**Hand-over after the visit: valved in-line quick coupling body**

The customer builds laboratory instruments. Its users change reagent and sample bottles by hand and drip on the bench each time. They need the female half of a small in-line quick coupling that shuts itself when parted. It hangs free in the line. The male insert is bought and fixed.

**Insert**
- Plain nose 5.6 mm across, no outside seal; tip 8.9 mm ahead of an 11.2 mm flange.
- Locking groove 5.6 across, 5.1 to 7.2 mm behind the tip. Ahead of it a collar 7.3 across with a 0.5 land, ramping down to the nose 3.5 mm behind the tip. Behind it a 7.3 pilot.
- Flat valve 3.1 across, flush with the tip, sprung with 4 to 6 N, in a 3.2 bore 1.2 long.
- Rated from vacuum to 1 bar; our half must match.

**Tube end:** 1/4-28 UNF flat-bottom port, floor 6.4 to 8.5 mm down, ferrule under 5.2 mm. The nut is tightened by hand to 0.3 N m.

**Targets**
- Within 35 x 18 x 15 mm and 4 g, so that it doesn't drag on the tube.
- Water flow of the coupled pair 0.6 L/min at 1 bar drop.
- At most 0.03 mL spilt per parting.
- Push-in force up to 30 N. The hand that holds it also frees the insert, with at most 15 N.
- Holds against a 10 N tug at 1 bar; the joined halves swivel.
- Water, 70% ethanol and mild detergent, 0 to 49 °C. No adhesive in the liquid.

**Business:** 200,000 a year, middle-priced: cost counts, but a leak costs the customer more. The maker is a precision plastics moulder. Its tools have no collapsing cores, and its assembly benches have no room for parts that wait to cure.

---

**What the insert dictates**

The insert's valve is flat and flush with its tip. It opens only if something narrower than 3.2 mm enters its seat and stays put. A sprung flat valve on our side could simply be pushed back by it, and the insert would stay shut. So this half needs a fixed stem.

The space round the stem must take the 5.6 mm nose. A bare socket with a check valve behind it is the simple answer, but on parting it leaves that space full: π/4 × (5.6² − 3.1²) × 3.4 = 58 mm³, or 0.058 mL against 0.03 allowed. I fill it with a sprung sleeve that the nose pushes back and that follows the nose out again. Shut, stem and sleeve form one flat face.

**How far the nose must go**

The stem's seal ends 1.6 mm behind its face and has to come out of a seat 1.2 mm long, so the latched travel must pass 2.8 mm. I set the face 5.5 mm inside the mouth. The nose then travels 8.9 − 5.5 = 3.4 mm until the flange lands. Let go, the insert falls back 0.3 mm onto the latch, which leaves 3.1 mm. The sleeve has 3.7 mm before it meets a stop.

**Two seals round one bore**

The nose carries no seal, so the seals sit in our bore: two EPDM O-rings, 5.5 x 1, in grooves 7.3 mm across. On a 5.6 nose the gap is 0.85 mm, a squeeze of 15%. The nose has 0.05 mm of play a side in the 5.7 bore, so this ranges from 10 to 20%. The cord's usual ±0.08 mm could leave 2%, so closer cord must be ordered for all three rings.

Shut, the rear ring seals on the sleeve. From about 1 mm of travel, liquid can reach the joint between sleeve and nose, but the nose fills the rear ring only at 2.7 mm. A single ring would leak in between. The front ring closes on the nose at about 1 mm. Until then it only brushes the sleeve's tapered tip.

An O-ring of 1.8 x 0.8 on the stem closes the inner way, in the sleeve's 3.2 bore.

**The valve spring**

It is 316 wire of 0.6 mm, 5.2 mm outside, with 9 working coils: about 1.29 N/mm. Fitted at 12.0 mm from 18.5 free, it gives 8.4 N shut and 12.8 N with the insert home. Full vacuum pulls the sleeve back with 0.1 MPa × π/4 × (5.6² − 3.2²) = 1.7 N, well below the preload. Seal drag is estimated at 2 N greased and near 6 N at worst. Together that is 7.7 of 8.4 N, too close for an estimate: the drag must be measured dry. At full stroke the wire sees 8 × 13.2 × 4.6 / (π × 0.6³) = 716 MPa, under half the wire's strength of about 1600.

**Freeing the insert with the holding hand**

A ring of balls under a sliding collar would hold this groove, but it is freed by a pull along the axis and adds balls, a collar and a retainer. I use one plate that slides across the axis, with a window for the insert and a thumb pad on top.

The window's lip stands 3.0 mm from the axis. It catches the 3.65 mm collar radius by 0.65 mm. Pressed 1.2 mm, it clears the mouth by 0.4 mm. A 28° bevel lets the insert's collar push the plate aside; the back is square and holds. The groove runs all round, so the insert swivels.

The load on the lip is 12.4 N from our spring, up to 6 N from the insert's, 2.5 N from 1 bar on the nose and 10 N of tug: 31 N. I design for 35 N.

The latch is a fibre-free PEEK filled with PTFE, to keep friction low when its grease is gone. Its side bars bend 0.3 mm each as the barbs enter the slot, an estimated strain near 3%, about where glass-filled PP breaks. A small 316 coil spring returns it with 1 N.

**Housing in two pieces**

The sleeve's 6.6 mm skirt can't pass the 5.7 bore, so it goes in from behind and a second piece closes the chamber. A screwed joint needs another seal, and the tube nut's torque could undo it. Glue is ruled out. Both pieces are PP-GF30, which welds to itself and stands the liquids. In brass the same housing would weigh several times as much.

The body's spigot is 8.8 mm across and the termination's band 8.4. Ultrasonic welding melts that overlap, 6.5 mm³, into a trap of 8.5 mm³ behind a dam that keeps flash out of the liquid. The dam's end is also the sleeve's rear stop. Twelve grip ribs sit on the termination itself, so a user who holds them keeps the nut's torque off the weld.

**Stem and sleeve**

The stem is PEEK, with a rod of 1.8 mm. As a column free at its head it buckles at about π² × 3600 × 0.515 / (4 × 14.2²) = 23 N, against 6 N from the insert's valve. Plain PP would buckle near 10 N. Its base is pressed into the termination with 0.06 mm of interference, and the valve spring holds it down. The sleeve is unfilled medical PP, so it has no glass fibre to scratch the seals.

**Moulding, and what has to be turned**

At 200,000 a year all five plastic pieces are injection moulded.
- **Body:** pulled along the latch's travel, so slot and pad recess open with 0.6° of draft; two core pins form the bore. No pin can leave the seal grooves, so they and their bore are turned afterwards.
- **Termination:** split cavities for the ribs, an unscrewing core for the port.
- **Latch:** a plain two-plate tool.
- **Stem:** split along its axis, its seal groove turned so that no seam crosses it.
- **Sleeve:** pulled along its axis and parted behind the shoulder, clear of the sealing faces.

The springs are coiled and passivated. The three O-rings are bought.

**Assembly**

1. Grease the seals, sleeve and latch plate with silicone. Fold the bore seals into their grooves, the rear one first. Load the sleeve from behind.
2. Press the stem into the termination. Stretch its seal over the 3.1 mm head, 72% for a moment. Add the valve spring.
3. Close the two against the spring and weld until the collar lands. That brings the stem flush.
4. Drop in the latch spring and push the latch in until its barbs catch.
5. Leak test, shut and coupled.

**Check against the brief**

- **Size:** met. 30.7 mm long and 13.0 wide over the rib. Height is 15.5 mm, or about 15.9 with the pad's tail lifted by its play, of 18 allowed.
- **Mass:** met, about 2.7 g of 4.
- **Port:** sizes met, floor 6.5 mm down; the nut's torque is to be tested. At 0.3 N m the nut presses with about 300 / (0.2 × 6.35) = 236 N. The floor is 1.7 mm thick and bends under this, as the stem's pocket leaves it unsupported over 5.44 mm. Its stress and creep must be worked out; the length leaves 4.3 mm for a thicker floor.
- **Vacuum to 1 bar:** to be tested. The thinnest housing wall round the liquid, 0.75 mm between rear groove and spring pocket, sees about 0.1 × 3.65 / 0.75 = 0.5 MPa.
- **Flow:** to be tested, and it may fall short. Latched, the ring past the stem's head is 0.2 mm wide, 1.9 mm². In series with the 2 mm through hole it acts like 1.62 mm², which passes about 0.62 × 1.62 mm² × 14 m/s = 14 mL/s, or 0.84 L/min, before all other losses. So narrow a ring can also clog. A 1.5 mm hole would give only 0.68 L/min by the same sum and leave those losses little room, though the wider one makes the port's floor a little weaker. The channels under the stem's base, 2.9 mm², cut 0.84 to about 0.74 L/min. If tests fall short, the stem's 2.8 mm back flange must shrink.
- **Spill:** to be tested. The gap round the sleeve's taper holds about 4 mm³; the grooves add some.
- **Push-in:** to be tested. Greased and without line pressure it is 12.8 + 6 + 2 = 21 N home and about 23 N at the latch's ramp. Drier seals add up to 4 N and line pressure 2.5 N, so 29.5 N of 30: the seals may need a slippery coating.
- **Release:** to be tested. I estimate 10 N greased, but plain PEEK could need up to 20 N dry, which would miss. The film of grease matters. Ethanol and detergent can wash it off, so the latch is moulded in a fibre-free, PTFE-filled PEEK, which costs more; tests must show that it frees below 15 N dry and that its bars still survive the snap-in.
- **Tug:** to be tested. The bars beside the latch slot are the place to watch, and their stress at 35 N is still to be calculated.
- **Swivel:** met, as the insert's groove runs all round.
- **Liquids and temperature:** met by the materials: PP, PEEK, EPDM and 316 stand them all. Oils swell EPDM and must be kept away.
- **No adhesive, no curing, no collapsing cores:** met.
- **Cost:** not costed; this has to be done before release. The two PEEK pieces and two turning steps are the likely burden.

Two more points stay open. The stem seal has only 0.14 mm of squeeze, so the sleeve's bore must be held to about 0.025 mm, closer than ordinary moulding: the moulder must prove it on samples or ream the bore. And the welded housing can't be opened to change a seal; the customer must be asked if that will do.

design.py (build123d, millimetres) builds the pieces and their assembly, and ends with product, the parts list, where each made piece names the folder of its shop programs. Its other words: bodies: what moves as one, the first standing still; joins: how the copies of a body hold; joints: a tree, each at 0 in the pose drawn; after: joints that move first; loose: taken away before the rest moves; stops: copies that meet at the end of a range; followers: pushed along until they touch; springs: their two ends; order: each copy with the way it comes from, and how far; show: about six seconds of the product at work; stands: false if it is held, hung or bolted down; yearly: how many are made in a year; spec: the ratings, loads, sizes and flows of such a product.

FILE: design.py
"""Valved in-line quick coupling body with a 1/4-28 flat-bottom port. It lies on its side: y runs from the mouth to the port, x toward the thumb pad."""
from math import cos, radians, sin, sqrt, tan

from build123d import *

LENGTH, HEIGHT = 30.7, 15.5
DRAFT, EDGE, PLAY = 0.6, 0.2, 0.1  # PLAY: a side, where mouldings slide

# Body: head, neck and spigot
HEAD_R, HEAD_EDGE, HEAD_STRAIGHT, FLANK_R, TAIL_R = 6.1, 0.8, 3.5, 17.5, 3.3
ROOF_X, ROOF_RAKE, ROOF_EDGE = 7.25, 4.5, 0.4
CREASE_Z, CREASE_R, FACET = 2.8, 0.8, 28
SCALLOP_X, SCALLOP_R = 6.7, 4.6
BEAD_Y, BEAD_H, BEAD_R, BEAD_L, BEAD_BLEND = 3, 0.4, 2, 3, 0.8
SHROUD = 0.85  # the same all round the pad, thick enough that the glass-filled melt fills it
FLOOR_X, BARREL_R, WALL_R, GUIDE_Y = 3, 4.6, 4.2, 5.7
NECK_Y, NECK_R, NECK_BLEND, WAIST_Y, WAIST_R, WAIST_ARC = 8.2, 5.15, 0.6, 11.3, 4.3, 5
SEAM_Y, SEAM_R = 16, 5.35
MOUTH_D, RING_D, RING_DEPTH = 7.6, 8.8, 0.1
SLOT_Y, SLOT_T, SLOT_W = 1.8, 1.9, 10.2
TAG_Y, TAG_L, TAG_W, TAG_DEPTH = 8.2, 6, 1.8, 0.15
SPIGOT_D, SPIGOT_L, WELD_L, WELD_MELT = 8.8, 3.5, 1.2, 0.2  # WELD_MELT: the shear joint's interference a side

# Valve. The mating insert has a nose of NOSE_D and a seat of SLEEVE_BORE
NOSE_D, BORE_D, LEAD_L, FACE_Y = 5.6, 5.7, 1.1, 5.5
NOSE_L, OVERTRAVEL, COLLAR_ROOM = 8.9, 0.3, 0.6  # how far the insert enters, and the room left behind the sleeve and for the insert's collar
CHAMBER_D, STOP_Y = 6.9, 9.2
SEAL_ID, SEAL_CORD, GROOVE_D, GROOVE_W, GROOVE_YS, GROOVE_EDGE = 5.5, 1, 7.3, 1.2, (5.7, 7.4), 0.1  # squeezed 15% on NOSE_D, 10 to 20% off centre
STEM_D, SLEEVE_BORE = 3.1, 3.2
NOSE_TAPER, TAPER_L, SEAL_LEAD, SEAL_LEAD_ANGLE = 0.2, 1.5, 0.4, 20
SKIRT_D, SKIRT_FLAT, SEAT_Y, SEAT_D, SEAT_LEAD = 6.6, 0.15, 9.7, 5.4, 1.2
STEM_SEAL_ID, STEM_SEAL_CORD, STEM_GROOVE_D, STEM_GROOVE_W = 1.8, 0.8, 1.9, 1.1  # squeezed 17% once stretched on
STEM_LAND, STEM_BACK, STEM_BACK_D, STEM_CONE, ROD_D = 0.5, 0.25, 2.8, 0.4, 1.8
BASE_Y, BASE_D, BASE_T, BASE_GRIP, PILOT_D, PILOT_L, NOTCH_W = 21.7, 5.5, 0.8, 0.06, 3.8, 1, 1.8  # BASE_GRIP: its press fit
VALVE_WIRE, VALVE_OD, VALVE_COILS, VALVE_FREE = 0.6, 5.2, 9, 18.5  # 8.4 N shut, 12.8 N coupled

# Latch
PAD_X, PAD_RAKE, PAD_DISH, PAD_EDGE, PAD_GAP = 7.8, 5.7, 0.15, 0.3, 0.2
UNDER_X, UNDER_RAKE = 6.6, 4
WINDOW_W, LIP_X = 7.5, -3
BEVEL_ANGLE = 28  # flat enough for a square-edged collar to cam the plate aside
PLATE_W, WINDOW_TOP, WINDOW_R, CHEEK_T, CHEEK_L = 9.2, 5.8, 1, 1.1, 1.1
PRESS, BARB_H, BARB_LAND, BARB_L = 1.2, 0.4, 0.3, 2.2
SPRING_Y, SPRING_X, POCKET_D, BOSS_D, BOSS_X = 8.5, 4.4, 4, 5.8, 5.1
LATCH_WIRE, LATCH_OD, LATCH_COILS, LATCH_FREE, LATCH_FITTED = 0.3, 3.8, 2, 4.4, 3.2

# Termination
COLLAR_R, COLLAR_L, RIM_R, RIM_L, RIM_EDGE, RIM_FLAT, SHOULDER_DRAFT = 5.6, 5.6, 5.45, 1.2, 0.3, 5.1, 3
RIBS, RIB_R, RIB_TIP, ROOT_R, ROOT_BLEND = 12, 0.75, 5.05, 4.1, 0.25
LABEL_Y, LABEL_W, LABEL_ARC, LABEL_DEPTH, LABEL_TURN = 2.5, 2.1, 76, 0.3, -45
PORT_D, PORT_PITCH, PORT_DEPTH, PORT_LEAD = 6.35, 0.907, 6.5, 0.5  # 1/4-28 UNF flat-bottom port
FLOW_D, WELL_D, TRAP_L, DAM_L = 2, 5.6, 0.5, 0.5

INSERT_D, INSERT_L = 11.2, 23.4
LOCK_D, LOCK_LAND, CLICK = 7.3, 0.5, 0.1  # CLICK: how far its collar passes the latch slot
INSERT_SEAT, INSERT_BORE, POPPET_D, POPPET_L = 1.2, 4.4, 4, 2.2

AXIS_Z = HEAD_R + BEAD_H
SLOT_MID, SLOT_BACK = SLOT_Y + SLOT_T / 2, SLOT_Y + SLOT_T
SPIGOT_Y, TERM_L = SEAM_Y + SPIGOT_L, LENGTH - SEAM_Y
COUPLED, VALVE_FITTED = round(NOSE_L - FACE_Y, 1), BASE_Y - SEAT_Y
STROKE = COUPLED + OVERTRAVEL
LATCHED = round(COUPLED - CLICK - 2 * PLAY, 1)  # let go, the insert falls back on the lip, and the plate on the front wall
SLOPE = tan(radians(DRAFT))


def plan(inset=0, corner=HEAD_EDGE):
    """The head's outline as seen from the pad: a square front, flanks that sweep in, and a round tail."""
    w, drop = HEAD_R - inset, FLANK_R - HEAD_R
    run = sqrt((FLANK_R - TAIL_R) ** 2 - drop**2)
    meet = Vector(HEAD_STRAIGHT + run, 0) + Vector(run, drop).normalized() * (TAIL_R - inset)
    with BuildSketch(mode=Mode.PRIVATE) as outline:
        with BuildLine():
            Polyline((HEAD_STRAIGHT, w), (inset, w), (inset, -w), (HEAD_STRAIGHT, -w))
            RadiusArc((HEAD_STRAIGHT, w), meet, FLANK_R - inset)
            RadiusArc(meet, (meet.X, -meet.Y), TAIL_R - inset)
            RadiusArc((meet.X, -meet.Y), (HEAD_STRAIGHT, -w), FLANK_R - inset)
        make_face()
        fillet(outline.vertices().group_by(Axis.X)[0], corner)
    return outline.sketch


def roof(x, rake, dish=0):
    """All that lies under a flat or dished crown with two facets; it starts at x and rises toward the tail."""
    eaves = x - (HEIGHT - CREASE_Z) * tan(radians(FACET))
    with BuildPart(mode=Mode.PRIVATE) as under:
        with BuildSketch(Plane.XZ) as section:
            with BuildLine():
                sides = Polyline((x, CREASE_Z), (eaves, HEIGHT), (-LENGTH, HEIGHT), (-LENGTH, -HEIGHT), (eaves, -HEIGHT), (x, -CREASE_Z))
                if dish:
                    SagittaArc(sides @ 1, sides @ 0, dish)
                else:
                    Line(sides @ 1, sides @ 0)
            make_face()
            fillet(section.vertices().group_by(Axis.X)[-1], CREASE_R)
        extrude(amount=LENGTH, dir=(sin(radians(rake)), cos(radians(rake)), 0))
    return under.part


def top_edges(part):
    """Where the upright walls of a part meet its roof."""
    walls = part.faces().filter_by(lambda face: abs(face.normal_at().X) < 2 * SLOPE)
    return walls.edges().filter_by(lambda edge: edge.bounding_box().min.X > FLOOR_X)


def turned(*points):
    """A round solid about y, from (radius, y) corners that are closed along the axis."""
    with BuildPart(mode=Mode.PRIVATE) as solid:
        with BuildSketch():
            Polygon((0, points[0][1]), *points, (0, points[-1][1]), align=None)
        revolve(axis=Axis.Y)
    return solid.part


def belly(inset=0):
    """The round side of the head."""
    with BuildPart(mode=Mode.PRIVATE) as half:
        with BuildSketch(Plane.YZ):
            add(plan(inset))
            split(bisect_by=Plane.XZ, keep=Keep.BOTTOM)
        revolve(axis=Axis.Y, revolution_arc=-180)
    return half.part


def bead():
    """The rib that stiffens the wall round the latch slot and runs out on both flat sides."""
    z, end_r = AXIS_Z - BEAD_R, BEAD_R - BEAD_L * SLOPE
    with BuildPart(mode=Mode.PRIVATE) as rib:
        with BuildSketch(Plane.YZ):
            with Locations((BEAD_Y, z)):
                Circle(BEAD_R)
        revolve(axis=Axis.Y, revolution_arc=-180)
        for side in (z, -z):
            with BuildSketch(Plane.XY.shift_origin((0, BEAD_Y, 0)).offset(side)):
                with BuildLine():
                    flank = Polyline((BEAD_L + end_r, 0), (0, 0), (0, -BEAD_R), (BEAD_L, -end_r))
                    RadiusArc(flank @ 1, flank @ 0, -end_r)
                make_face()
            revolve(axis=Axis((0, BEAD_Y, side), (1, 0, 0)))
    return rib.part


def pad_recess():
    """The room for the pad, cored down to the barrel. The plate's guide stands in it and is the pad's stop; the spring's boss is low, so that the tail stays free."""
    with BuildPart(mode=Mode.PRIVATE) as room:
        with BuildSketch(Plane.YZ.offset(FLOOR_X)):
            add(plan(SHROUD, PAD_EDGE))
        extrude(amount=HEAD_R, taper=-DRAFT)
        add(turned((BARREL_R, 0), (BARREL_R, SEAM_Y)), mode=Mode.SUBTRACT)
        with BuildPart(mode=Mode.SUBTRACT):
            with BuildSketch(Plane.YZ.offset(FLOOR_X)):
                Rectangle(2 * GUIDE_Y, HEIGHT)
            extrude(amount=HEAD_R, taper=DRAFT)
            add(roof(UNDER_X - PRESS, UNDER_RAKE), mode=Mode.INTERSECT)
        with BuildSketch(Plane.YZ.offset(FLOOR_X)):
            with Locations((SPRING_Y, 0)):
                Circle(BOSS_D / 2)
                Rectangle(BOSS_D, BOSS_D, align=(Align.MAX, Align.CENTER))
        extrude(amount=BOSS_X - FLOOR_X, taper=DRAFT, mode=Mode.SUBTRACT)
        with BuildSketch(Plane.YZ.offset(SPRING_X)):
            with Locations((SPRING_Y, 0)):
                Circle(POCKET_D / 2)
        extrude(amount=LATCH_FITTED)
    return room.part


def behind_plate(x, y, r):
    """What lies behind the thin part of the latch's plate: up to the ramp at x where its cheeks begin, and the wall round the insert's collar."""
    with BuildPart(mode=Mode.PRIVATE) as room:
        with BuildSketch():
            Polygon((-HEIGHT, y), (x, y), (x + 2 * CHEEK_L, y + 2 * CHEEK_T), (-HEIGHT, y + 2 * CHEEK_T), align=None)
        extrude(amount=HEIGHT, both=True)
        with Locations((x, 0)):
            add(turned((r, y), (r, y + 2 * CHEEK_T)))
    return room.part


def slot():
    """The latch slot: long and narrow toward the pad, wide on the round side. The step between the two is the ledge for the barbs."""
    with BuildPart(mode=Mode.PRIVATE) as room:
        with BuildSketch(Plane.YZ):
            with Locations((SLOT_MID + CHEEK_T / 2, 0)):
                Rectangle(SLOT_T + CHEEK_T, PLATE_W + 2 * PLAY)
        extrude(amount=HEIGHT / 2, taper=-DRAFT)
        add(behind_plate(0, SLOT_BACK, WALL_R), mode=Mode.SUBTRACT)
        with BuildSketch(Plane.YZ):
            with Locations((SLOT_MID, 0)):
                Rectangle(SLOT_T, SLOT_W)
        extrude(amount=-HEIGHT / 2, taper=-DRAFT)
    return room.part


def bore(d=BORE_D):
    """Mouth, room for the insert's collar, seal bore of d, the sleeve's conical stop and the spring chamber."""
    cone_y, chamber_y = SLOT_BACK + COLLAR_ROOM, STOP_Y + (CHAMBER_D - BORE_D) / 2
    return turned((RING_D / 2, 0), (RING_D / 2, RING_DEPTH), (MOUTH_D / 2, RING_DEPTH), (MOUTH_D / 2, cone_y), (d / 2, cone_y + LEAD_L * (MOUTH_D - d) / (MOUTH_D - BORE_D)),
                  (d / 2, chamber_y - (CHAMBER_D - d) / 2), (CHAMBER_D / 2, chamber_y), (CHAMBER_D / 2 + (SPIGOT_Y - chamber_y) * SLOPE, SPIGOT_Y))


def make_body(seal_bore=BORE_D, grooves=GROOVE_YS):
    with BuildPart() as body:
        # Head: flat sides up to the roof, round on the other side
        with BuildSketch(Plane.YZ):
            add(plan())
        extrude(amount=HEIGHT - AXIS_Z, taper=DRAFT)
        add(roof(ROOF_X, ROOF_RAKE), mode=Mode.INTERSECT)
        # Thumb scallop in the front wall
        with Locations((SCALLOP_X + SCALLOP_R, ROOF_EDGE)):
            Sphere(SCALLOP_R, rotation=(90, 0, 0), mode=Mode.SUBTRACT)
        fillet(body.edges(Select.NEW).filter_by(lambda edge: edge.center().Y > ROOF_EDGE), CREASE_R)
        fillet(top_edges(body), ROOF_EDGE)
        add(belly())
        # Neck, and the spigot that the termination is welded on
        with BuildSketch() as neck:
            Polygon((0, NECK_Y), (NECK_R, NECK_Y), (WAIST_R, WAIST_Y), (SEAM_R, SEAM_Y), (SPIGOT_D / 2, SEAM_Y), (SPIGOT_D / 2, SPIGOT_Y - EDGE),
                    (SPIGOT_D / 2 - EDGE, SPIGOT_Y), (0, SPIGOT_Y), align=None)
            fillet(neck.vertices().sort_by_distance((WAIST_R, WAIST_Y))[0], WAIST_ARC)
        revolve(axis=Axis.Y)
        fillet(body.edges(Select.NEW).filter_by_position(Axis.Y, NECK_Y, SEAM_Y - EDGE), NECK_BLEND)
        add(bead())
        fillet(body.edges(Select.NEW), BEAD_BLEND)
        add(pad_recess(), mode=Mode.SUBTRACT)
        add(slot(), mode=Mode.SUBTRACT)
        # Sunk panel on the round side
        with BuildPart(mode=Mode.SUBTRACT):
            with BuildSketch(Plane.YZ):
                with Locations((TAG_Y, 0)):
                    SlotOverall(TAG_L, TAG_W, rotation=90)
            extrude(amount=-AXIS_Z)
            add(belly(TAG_DEPTH), mode=Mode.SUBTRACT)
        add(bore(seal_bore), mode=Mode.SUBTRACT)
        # Seal grooves, with broken edges
        edge = BORE_D / 2 + GROOVE_EDGE
        for y in grooves:
            end = y + GROOVE_W
            add(turned((BORE_D / 2, y - GROOVE_EDGE), (edge, y), (GROOVE_D / 2, y), (GROOVE_D / 2, end), (edge, end), (BORE_D / 2, end + GROOVE_EDGE)), mode=Mode.SUBTRACT)
    return body.part


def make_latch():
    with BuildPart() as latch:
        # Thumb pad
        with BuildSketch(Plane.YZ):
            add(plan(SHROUD + PAD_GAP, PAD_EDGE + EDGE))
        extrude(amount=HEIGHT)
        add(roof(PAD_X, PAD_RAKE, PAD_DISH), mode=Mode.INTERSECT)
        fillet(top_edges(latch), PAD_EDGE)
        add(roof(UNDER_X, UNDER_RAKE), mode=Mode.SUBTRACT)
        # The spring's seat runs out toward the tail
        with BuildPart(mode=Mode.SUBTRACT):
            with BuildSketch(Plane.YZ):
                with Locations((SPRING_Y, 0)):
                    Circle(POCKET_D / 2)
                    Rectangle(HEIGHT, POCKET_D, align=(Align.MIN, Align.CENTER))
            extrude(amount=HEIGHT)
            add(roof(SPRING_X + LATCH_FITTED - SPRING_Y * SLOPE, DRAFT), mode=Mode.INTERSECT)
        # Plate: its side bars spring in as the barbs go down the slot, and thicken to cheeks that carry the thumb's moment
        front = Plane.XZ.offset(-SLOT_Y - PLAY)
        with BuildPart():
            with BuildSketch(front):
                Circle(PLATE_W / 2)
                Rectangle(PAD_X, PLATE_W, align=(Align.MIN, Align.CENTER))
                tip, root = PLATE_W / 2 + BARB_H, sqrt(PLATE_W**2 / 4 - BARB_L**2)
                Polygon((0, tip), (-BARB_LAND, tip), (-BARB_L, root), (-BARB_L, -root), (-BARB_LAND, -tip), (0, -tip), align=None)
                with Locations((LIP_X + WINDOW_W / 2, 0)):
                    Circle(WINDOW_W / 2, mode=Mode.SUBTRACT)
                with BuildSketch(mode=Mode.SUBTRACT) as window:
                    with Locations((WINDOW_TOP, 0)):
                        Rectangle(WINDOW_TOP - LIP_X - WINDOW_W / 2, WINDOW_W, align=(Align.MAX, Align.CENTER))
                    fillet(window.vertices().group_by(Axis.X)[-1], WINDOW_R)
            extrude(amount=2 * PLAY - SLOT_T - CHEEK_T)
            add(behind_plate(PRESS + PLAY, SLOT_BACK - PLAY, WALL_R + PLAY), mode=Mode.SUBTRACT)
            add(roof(UNDER_X + EDGE, UNDER_RAKE), mode=Mode.INTERSECT)
        # Bevel of the lip: the window's own arc, run in at a slant, so that the insert's collar bears on its middle
        with BuildSketch(front):
            Circle(WINDOW_W / 2)
        extrude(amount=SLOT_T, dir=(sin(radians(BEVEL_ANGLE)), cos(radians(BEVEL_ANGLE)), 0), mode=Mode.SUBTRACT)
    return latch.part


def socket():
    """The termination's inside: socket, weld band, a flash trap that a dam shuts off from the liquid, spring well, the stem's seat, through hole and port."""
    guide, band, band_y = SPIGOT_D / 2 + PLAY, SPIGOT_D / 2 - WELD_MELT, SPIGOT_L - WELD_L
    dam, trap, grip = CHAMBER_D / 2, SPIGOT_L + TRAP_L, (BASE_D - BASE_GRIP) / 2
    base, floor = BASE_Y - SEAM_Y, TERM_L - PORT_DEPTH
    return turned((guide + EDGE, 0), (guide, EDGE), (guide, band_y - guide + band), (band, band_y), (band, trap),
                  (dam + PLAY / 2, trap), (dam, SPIGOT_L - DAM_L), (WELL_D / 2, SPIGOT_L - DAM_L),
                  (WELL_D / 2 - (base - SPIGOT_L) * SLOPE, base - EDGE), (grip, base), (grip, base + BASE_T), (FLOW_D / 2, base + BASE_T),
                  (FLOW_D / 2, floor), (PORT_D / 2, floor), (PORT_D / 2, TERM_L - PORT_LEAD), (PORT_D / 2 + PORT_LEAD, TERM_L))


def make_termination():
    lean, rim_y = (RIM_R - ROOT_R) * tan(radians(SHOULDER_DRAFT)), TERM_L - RIM_L
    with BuildPart() as term:
        # Collar and end rim
        with BuildSketch() as profile:
            Polygon((0, 0), (COLLAR_R, 0), (RIM_R, COLLAR_L), (ROOT_R - EDGE, COLLAR_L + lean), (ROOT_R - EDGE, rim_y - lean), (RIM_R, rim_y),
                    (RIM_R, TERM_L), (0, TERM_L), align=None)
            fillet(profile.vertices().filter_by_position(Axis.X, RIB_TIP, COLLAR_R), RIM_EDGE)
        revolve(axis=Axis.Y)
        with Locations(*[(side * (RIM_FLAT + RIM_L / 2), TERM_L - RIM_L / 2) for side in (1, -1)]):
            Box(RIM_L, 2 * RIM_L, 2 * RIM_R, mode=Mode.SUBTRACT)
        # Grip ribs, filled in toward the mould's split
        with BuildSketch(Plane.XZ.offset(-COLLAR_L)):
            Circle(ROOT_R)
            for spot in PolarLocations(RIB_TIP - RIB_R, RIBS).local_locations:
                with Locations(spot.position):
                    Circle(RIB_R)
                if spot.position.Y > RIB_R:
                    with Locations((spot.position.X, 0)):
                        Rectangle(2 * RIB_R, 2 * spot.position.Y)
            offset(amount=ROOT_BLEND)
            offset(amount=-ROOT_BLEND)
        extrude(amount=COLLAR_L - rim_y)
        # Sunk label panel
        with BuildSketch(Plane.XY.rotated((0, -90 - LABEL_ARC / 2, 0))):
            with Locations((RIM_R - LABEL_DEPTH, LABEL_Y)):
                Rectangle(RIM_L, LABEL_W, align=Align.MIN)
        revolve(axis=Axis.Y, revolution_arc=LABEL_ARC, mode=Mode.SUBTRACT)
        add(socket(), mode=Mode.SUBTRACT)
    return term.part


def make_sleeve():
    """Its long taper slips under the rear bore seal and only brushes the front one, which is there for the insert."""
    nose, skirt, hole = NOSE_D / 2, SKIRT_D / 2, SLEEVE_BORE / 2
    flare = hole + SEAL_LEAD * tan(radians(SEAL_LEAD_ANGLE))
    shoulder, seat, end = STOP_Y - (BORE_D - NOSE_D) / 2 - FACE_Y, SEAT_Y - FACE_Y, SPIGOT_Y - DAM_L - STROKE - FACE_Y
    lean = (end - seat) * SLOPE
    with BuildPart() as sleeve:
        with BuildSketch() as profile:
            Polygon((hole, SEAL_LEAD), (flare, 0), (nose - NOSE_TAPER, 0), (nose, TAPER_L), (nose, shoulder), (skirt, shoulder + skirt - nose), (skirt, seat),
                    (skirt - lean, end), (SEAT_D / 2 + lean, end), (SEAT_D / 2, seat), (hole + 2 * EDGE, seat), (hole, seat - SEAT_LEAD), align=None)
            fillet(profile.vertices().group_by(Axis.Y)[0], EDGE)
        revolve(axis=Axis.Y)
        # Two flats keep the gate's stub off the chamber's wall
        with BuildSketch(Plane.XZ.offset(-seat)):
            Rectangle(SKIRT_D - 2 * SKIRT_FLAT, HEIGHT)
        extrude(amount=end, both=True, taper=DRAFT, mode=Mode.INTERSECT)
    return sleeve.part


def make_stem():
    """The head is short and its back flange small, so that liquid passes it inside the insert."""
    head, root, back, rod = STEM_D / 2, STEM_GROOVE_D / 2, STEM_BACK_D / 2, ROD_D / 2
    groove_end, base = STEM_LAND + STEM_GROOVE_W, BASE_Y - FACE_Y
    head_end = groove_end + STEM_BACK
    with BuildPart() as stem:
        add(turned((head - PLAY, 0), (head, STEM_LAND / 2), (head, STEM_LAND), (root, STEM_LAND), (root, groove_end), (back, groove_end), (back, head_end),
                   (rod, head_end + STEM_CONE), (rod, base - 2 * PILOT_L), (PILOT_D / 2, base - PILOT_L), (PILOT_D / 2, base),
                   (BASE_D / 2, base), (BASE_D / 2, base + BASE_T - PLAY), (BASE_D / 2 - PLAY, base + BASE_T)))
        # A channel across the base and up both sides of the pilot lets the liquid through
        for side in (1, -1):
            with BuildSketch(Plane.YZ.offset(side * (rod + PLAY))):
                with Locations((base, 0)):
                    Rectangle(BASE_D, NOTCH_W)
            extrude(amount=side * BASE_D / 2, taper=-SHOULDER_DRAFT, mode=Mode.SUBTRACT)
        with Locations((0, base + BASE_T, 0)):
            Box(BASE_D, 2 * BASE_T, NOTCH_W, mode=Mode.SUBTRACT)
    return stem.part


def coil(wire, outer, length):
    with BuildPart() as spring:
        with BuildSketch():
            Circle(outer / 2)
            Circle(outer / 2 - wire, mode=Mode.SUBTRACT)
        extrude(amount=length)
    return spring.part


def make_valve_spring():
    return coil(VALVE_WIRE, VALVE_OD, VALVE_FITTED)


def make_latch_spring():
    return coil(LATCH_WIRE, LATCH_OD, LATCH_FITTED)


def o_ring(inner, cord):
    with BuildPart() as ring:
        Torus((inner + cord) / 2, cord / 2)
    return ring.part


def make_bore_seal():
    return o_ring(SEAL_ID, SEAL_CORD)


def make_stem_seal():
    return o_ring(STEM_SEAL_ID, STEM_SEAL_CORD)


def make_coupling_insert():
    """Grip, whose face stops on the body, a pilot that runs in the mouth, latch groove, locking collar with its ramp, and nose."""
    nose, lock, seat, room = NOSE_D / 2, LOCK_D / 2, SLEEVE_BORE / 2, INSERT_BORE / 2
    pilot, wall = SLOT_Y - PLAY - NOSE_L, SLOT_BACK + CLICK - NOSE_L
    with BuildPart() as insert:
        add(turned((INSERT_D / 2, -INSERT_L), (INSERT_D / 2, -NOSE_L), (lock, -NOSE_L), (lock, pilot), (nose, pilot), (nose, wall),
                   (lock, wall), (lock, wall + LOCK_LAND), (nose, wall + LOCK_LAND + LEAD_L), (nose, 0)))
        fillet(insert.edges().group_by(Axis.Y)[-1], EDGE)
        # Bore and valve seat; grip ribs and port are left out
        add(turned((room, -INSERT_L), (room, seat - room - INSERT_SEAT), (seat, -INSERT_SEAT), (seat, 0)), mode=Mode.SUBTRACT)
    return insert.part


def make_insert_valve():
    # The insert's flat-faced poppet, which the stem holds back; its spring and seal are left out
    head, skirt, shoulder = STEM_D / 2, POPPET_D / 2, (SLEEVE_BORE - STEM_D) / 2 - INSERT_SEAT
    return turned((skirt, -POPPET_L), (skirt, shoulder + head - skirt), (head, shoulder), (head, 0))


def at(y, x=0):
    return [x, y, AXIS_Z]


if __name__ == "__main__":
    assembly = Compound(children=[
        Location(at(0)) * make_body(),  # Body-1
        Location(at(SEAM_Y), (0, LABEL_TURN, 0)) * make_termination(),  # Termination-1
        Location(at(0)) * make_latch(),  # Latch-1
        Location(at(SPRING_Y, SPRING_X), (0, 90, 0)) * make_latch_spring(),  # Latch spring-1
        Location(at(FACE_Y)) * make_sleeve(),  # Sleeve-1
        Location(at(FACE_Y)) * make_stem(),  # Stem-1
        Location(at(SEAT_Y), (-90, 0, 0)) * make_valve_spring(),  # Valve spring-1
        *[Location(at(y + GROOVE_W / 2), (-90, 0, 0)) * make_bore_seal() for y in GROOVE_YS],  # Bore seal
        Location(at(FACE_Y + STEM_LAND + STEM_GROOVE_W / 2), (-90, 0, 0)) * make_stem_seal(),  # Stem seal-1
        Location(at(FACE_Y)) * make_coupling_insert(),  # Coupling insert-1
        Location(at(FACE_Y)) * make_insert_valve(),  # Insert valve-1
    ])

NUT_TURN, CATCH = 5.5 * 360, round(LOCK_D / 2 + LIP_X, 2)  # CATCH: how deep the lip sits in the insert's groove
# One hand holds the ribs; the other grips the nut, which is sold apart and not drawn
ON_RIBS = {"grip": "Termination-1", "hold": "Termination-1", "at": at(LENGTH - PORT_DEPTH / 2)}
ON_INSERT = {"grip": "Coupling insert-1", "hold": "Body-1", "at": at(FACE_Y - (NOSE_L + INSERT_L) / 2)}
LUBRICANT = "silicone grease"  # a film on the three seals, the sleeve and the latch's plate
INSERT = {"bought": "valved in-line coupling insert, valve sprung with 4 to 6 N", "prop": True}
HOME = {"insert.slide": -COUPLED}  # the insert is swivelled and released from here
# The bore seals rub on the sleeve first and then on the insert's nose; the insert's valve bears on the stem with its spring's force
NOSE_SEALS, LIP = [["Bore seal-1", "Coupling insert-1"], ["Bore seal-2", "Coupling insert-1"]], ["Latch-1", "Coupling insert-1"]
VALVE = ["Valve spring-1", ["Bore seal-1", "Sleeve-1"], ["Bore seal-2", "Sleeve-1"], ["Stem seal-1", "Sleeve-1"], *NOSE_SEALS, ["Insert valve-1", "Stem-1"], LUBRICANT]
THRUST = "friction under the thrust of both valves"

product = {
    "name": "Valved in-line quick coupling body",
    "yearly": 200000,
    "pieces": {
        "Body": {"folder": "body", "material": "PP-GF30", "finish": "#b9bdcb plastic"},
        "Termination": {"folder": "termination", "material": "PP-GF30", "finish": "#b4b7c1 plastic",
                        "threads": [{"male": False, "d": PORT_D, "pitch": PORT_PITCH, "from": [0, TERM_L, 0], "to": [0, TERM_L - PORT_DEPTH, 0]}]},
        "Latch": {"folder": "latch", "material": "PEEK PTFE-filled", "finish": "#566676 plastic"},
        "Latch spring": {"folder": "latch_spring", "material": "stainless steel 316", "finish": "stainless steel"},
        "Sleeve": {"folder": "sleeve", "material": "PP medical", "finish": "#b9bdcb plastic"},
        "Stem": {"folder": "stem", "material": "PEEK", "finish": "#566676 plastic"},
        "Valve spring": {"folder": "valve_spring", "material": "stainless steel 316", "finish": "stainless steel"},
        "Bore seal": {"bought": f"ORING {SEAL_ID}x{SEAL_CORD}", "material": "rubber EPDM", "finish": "black rubber", "lubricant": LUBRICANT},
        "Stem seal": {"bought": f"ORING {STEM_SEAL_ID}x{STEM_SEAL_CORD}", "material": "rubber EPDM", "finish": "black rubber", "lubricant": LUBRICANT},
        "Coupling insert": {**INSERT, "material": "PP-GF30", "finish": "#b4b7c1 plastic"},
        "Insert valve": {**INSERT, "material": "PP medical", "finish": "#b9bdcb plastic"},
    },
    "bodies": {"housing": ["Body-1"], "sleeve": ["Sleeve-1"], "latch": ["Latch-1"], "insert": ["Coupling insert-1"], "poppet": ["Insert valve-1"]},
    "joins": [
        ["Termination-1", "Body-1", "weld"],  # ultrasonic shear joint; its band is drawn as moulded, before it melts
        ["Stem-1", "Termination-1", "press"],  # the valve spring keeps it on its seat's floor
        ["Latch-1", "Body-1", "snap"],  # the barbs snap under the slot's ledges, and only keep the sliding latch in
    ],
    "joints": [
        {"name": "valve", "type": "slide", "on": "housing", "moves": "sleeve", "at": at(FACE_Y), "axis": [0, 1, 0], "range": [0, STROKE]},
        {"name": "release", "type": "slide", "on": "housing", "moves": "latch", "at": at(SLOT_MID), "axis": [-1, 0, 0], "range": [0, PRESS], "after": HOME},
        {"name": "insert", "type": "turn-slide", "on": "housing", "moves": "insert", "at": at(FACE_Y), "axis": [0, -1, 0], "range": [-COUPLED, NOSE_L], "loose": True, "after": HOME},
        {"name": "poppet", "type": "slide", "on": "insert", "moves": "poppet", "at": at(FACE_Y), "axis": [0, -1, 0], "range": [0, COUPLED]},
    ],
    "stops": [
        {"joint": "valve", "at": 0, "between": ["Sleeve-1", "Body-1"]},
        {"joint": "valve", "at": STROKE, "between": ["Sleeve-1", "Termination-1"]},
        {"joint": "release", "at": 0, "between": ["Latch-1", "Body-1"]},
        {"joint": "release", "at": PRESS, "between": ["Latch-1", "Body-1"]},
        {"joint": "insert.slide", "at": -COUPLED, "between": ["Coupling insert-1", "Body-1"]},
    ],
    "followers": [
        {"joint": "valve", "between": ["Sleeve-1", "Coupling insert-1"], "toward": -1},
        {"joint": "release", "between": LIP, "toward": -1},
        {"joint": "poppet", "between": ["Insert valve-1", "Stem-1"], "toward": -1},
    ],
    "springs": [
        {"copy": "Valve spring-1", "from": ["sleeve", at(SEAT_Y)], "to": ["housing", at(BASE_Y)]},
        {"copy": "Latch spring-1", "from": ["housing", at(SPRING_Y, SPRING_X)], "to": ["latch", at(SPRING_Y, SPRING_X + LATCH_FITTED)]},
    ],
    "order": [
        {"put": ["Body-1"]},
        {"put": ["Bore seal-2"], "from": [0, -1, 0], "travel": 12},  # both go in greased and folded, and spring open in their grooves
        {"put": ["Bore seal-1"], "from": [0, -1, 0], "travel": 10},
        {"put": ["Sleeve-1"], "from": [0, 1, 0], "travel": 16},
        {"group": "tail", "steps": [
            {"put": ["Termination-1"]},
            {"put": ["Stem-1"], "from": [0, -1, 0], "travel": 8},
            {"put": ["Stem seal-1"], "from": [0, -1, 0], "travel": 4},  # over a fitting cone, stretched by 72%
            {"put": ["Valve spring-1"], "from": [0, -1, 0], "travel": 18},
        ]},
        {"put": ["@tail"], "from": [0, 1, 0], "travel": 16},
        {"put": ["Latch spring-1"], "from": [1, 0, 0], "travel": 6},
        {"put": ["Latch-1"], "from": [1, 0, 0], "travel": 15},
        {"put": ["Coupling insert-1", "Insert valve-1"], "from": [0, -1, 0], "travel": NOSE_L},
    ],
    "show": [
        {"move": HOME, "seconds": 1.5},
        {"move": {"insert.turn": 180}, "seconds": 1},
        {"move": {"release": PRESS}, "seconds": 1},
        {"move": {"release": PRESS, "insert.slide": NOSE_L}, "seconds": 1.5},
        {"move": {"release": 0}, "seconds": 1},
    ],
    "stands": False,
    "spec": {
        "size": [HEIGHT, LENGTH, None], "grams": 2.7, "bar": 1, "range_c": [0, 49],
        "mates": [["Termination-1", "1/4-28 port"]],
        "wetted": ["Body-1", "Termination-1", "Sleeve-1", "Stem-1", "Valve spring-1", "Bore seal-1", "Bore seal-2", "Stem seal-1"],
        "meets": ["water", "ethanol"],
        "flows": [{"of": "water", "bar": 1, "in": at(LENGTH - 1), "out": at(1), "open": {**HOME, "valve": COUPLED, "poppet": COUPLED}, "shut": {"valve": 0}, "bore": 1.4}],
        "loads": [{"in": "Body-1", "bar": 1}, {"joint": "release", "newtons": 15}, {"joint": "valve", "newtons": 26},
                  {"on": "Latch-1", "newtons": 35, "way": [0, -1, 0], "at": at(SLOT_BACK - PLAY, LIP_X - CATCH / 2)}],  # valve springs, line pressure and a tug
        "acts": [
            {"act": "fitting nut", "mate": "1/4-28 fitting", "from": 0, "to": NUT_TURN, **ON_RIBS, "by": ["thread friction", "ferrule"],
             "curve": [[0, 5], [NUT_TURN - 180, 15], [NUT_TURN - 90, 80], [NUT_TURN, 300]], "source": "usual values"},
            {"act": "push insert in", "joint": "insert.slide", "from": FACE_Y, "to": -COUPLED, **ON_INSERT, "by": [*VALVE, "Latch spring-1"],
             "curve": [[FACE_Y, 0], [0, 0], [-EDGE, 15], [1 - COUPLED, 23], [-COUPLED, 21]], "source": "worked"},
            {"act": "swivel insert", "joint": "insert.turn", "from": 0, "to": 360, **ON_INSERT, "by": [*NOSE_SEALS, LIP, LUBRICANT, THRUST],
             "curve": [[0, 24], [10, 18], [360, 18]], "source": "worked"},
            {"act": "press latch", "joint": "release", "from": 0, "to": PRESS, "grip": "Latch-1", "hold": "Body-1",
             "at": at(SPRING_Y, PAD_X + SPRING_Y * tan(radians(PAD_RAKE)) - PAD_DISH),
             "by": ["Latch spring-1", ["Latch-1", "Body-1"], LIP, LUBRICANT, THRUST],
             "curve": [[0, 8.8], [CATCH, 10], [CATCH + PLAY, 1.9], [PRESS, 2.2]], "source": "worked"},
            {"act": "let insert out", "joint": "insert.slide", "from": -LATCHED, "to": FACE_Y, **ON_INSERT, "by": VALVE,  # with the pad held down
             "curve": [[-LATCHED, -16], [-EDGE, -10], [0, 0], [FACE_Y, 0]], "source": "worked"},
            {"act": "loosen fitting nut", "mate": "1/4-28 fitting", "from": NUT_TURN, "to": 0, **ON_RIBS, "by": ["thread friction", "ferrule"],
             "curve": [[NUT_TURN, 150], [NUT_TURN - 90, 40], [NUT_TURN - 180, 10], [0, 5]], "source": "usual values"},
        ],
    },
}
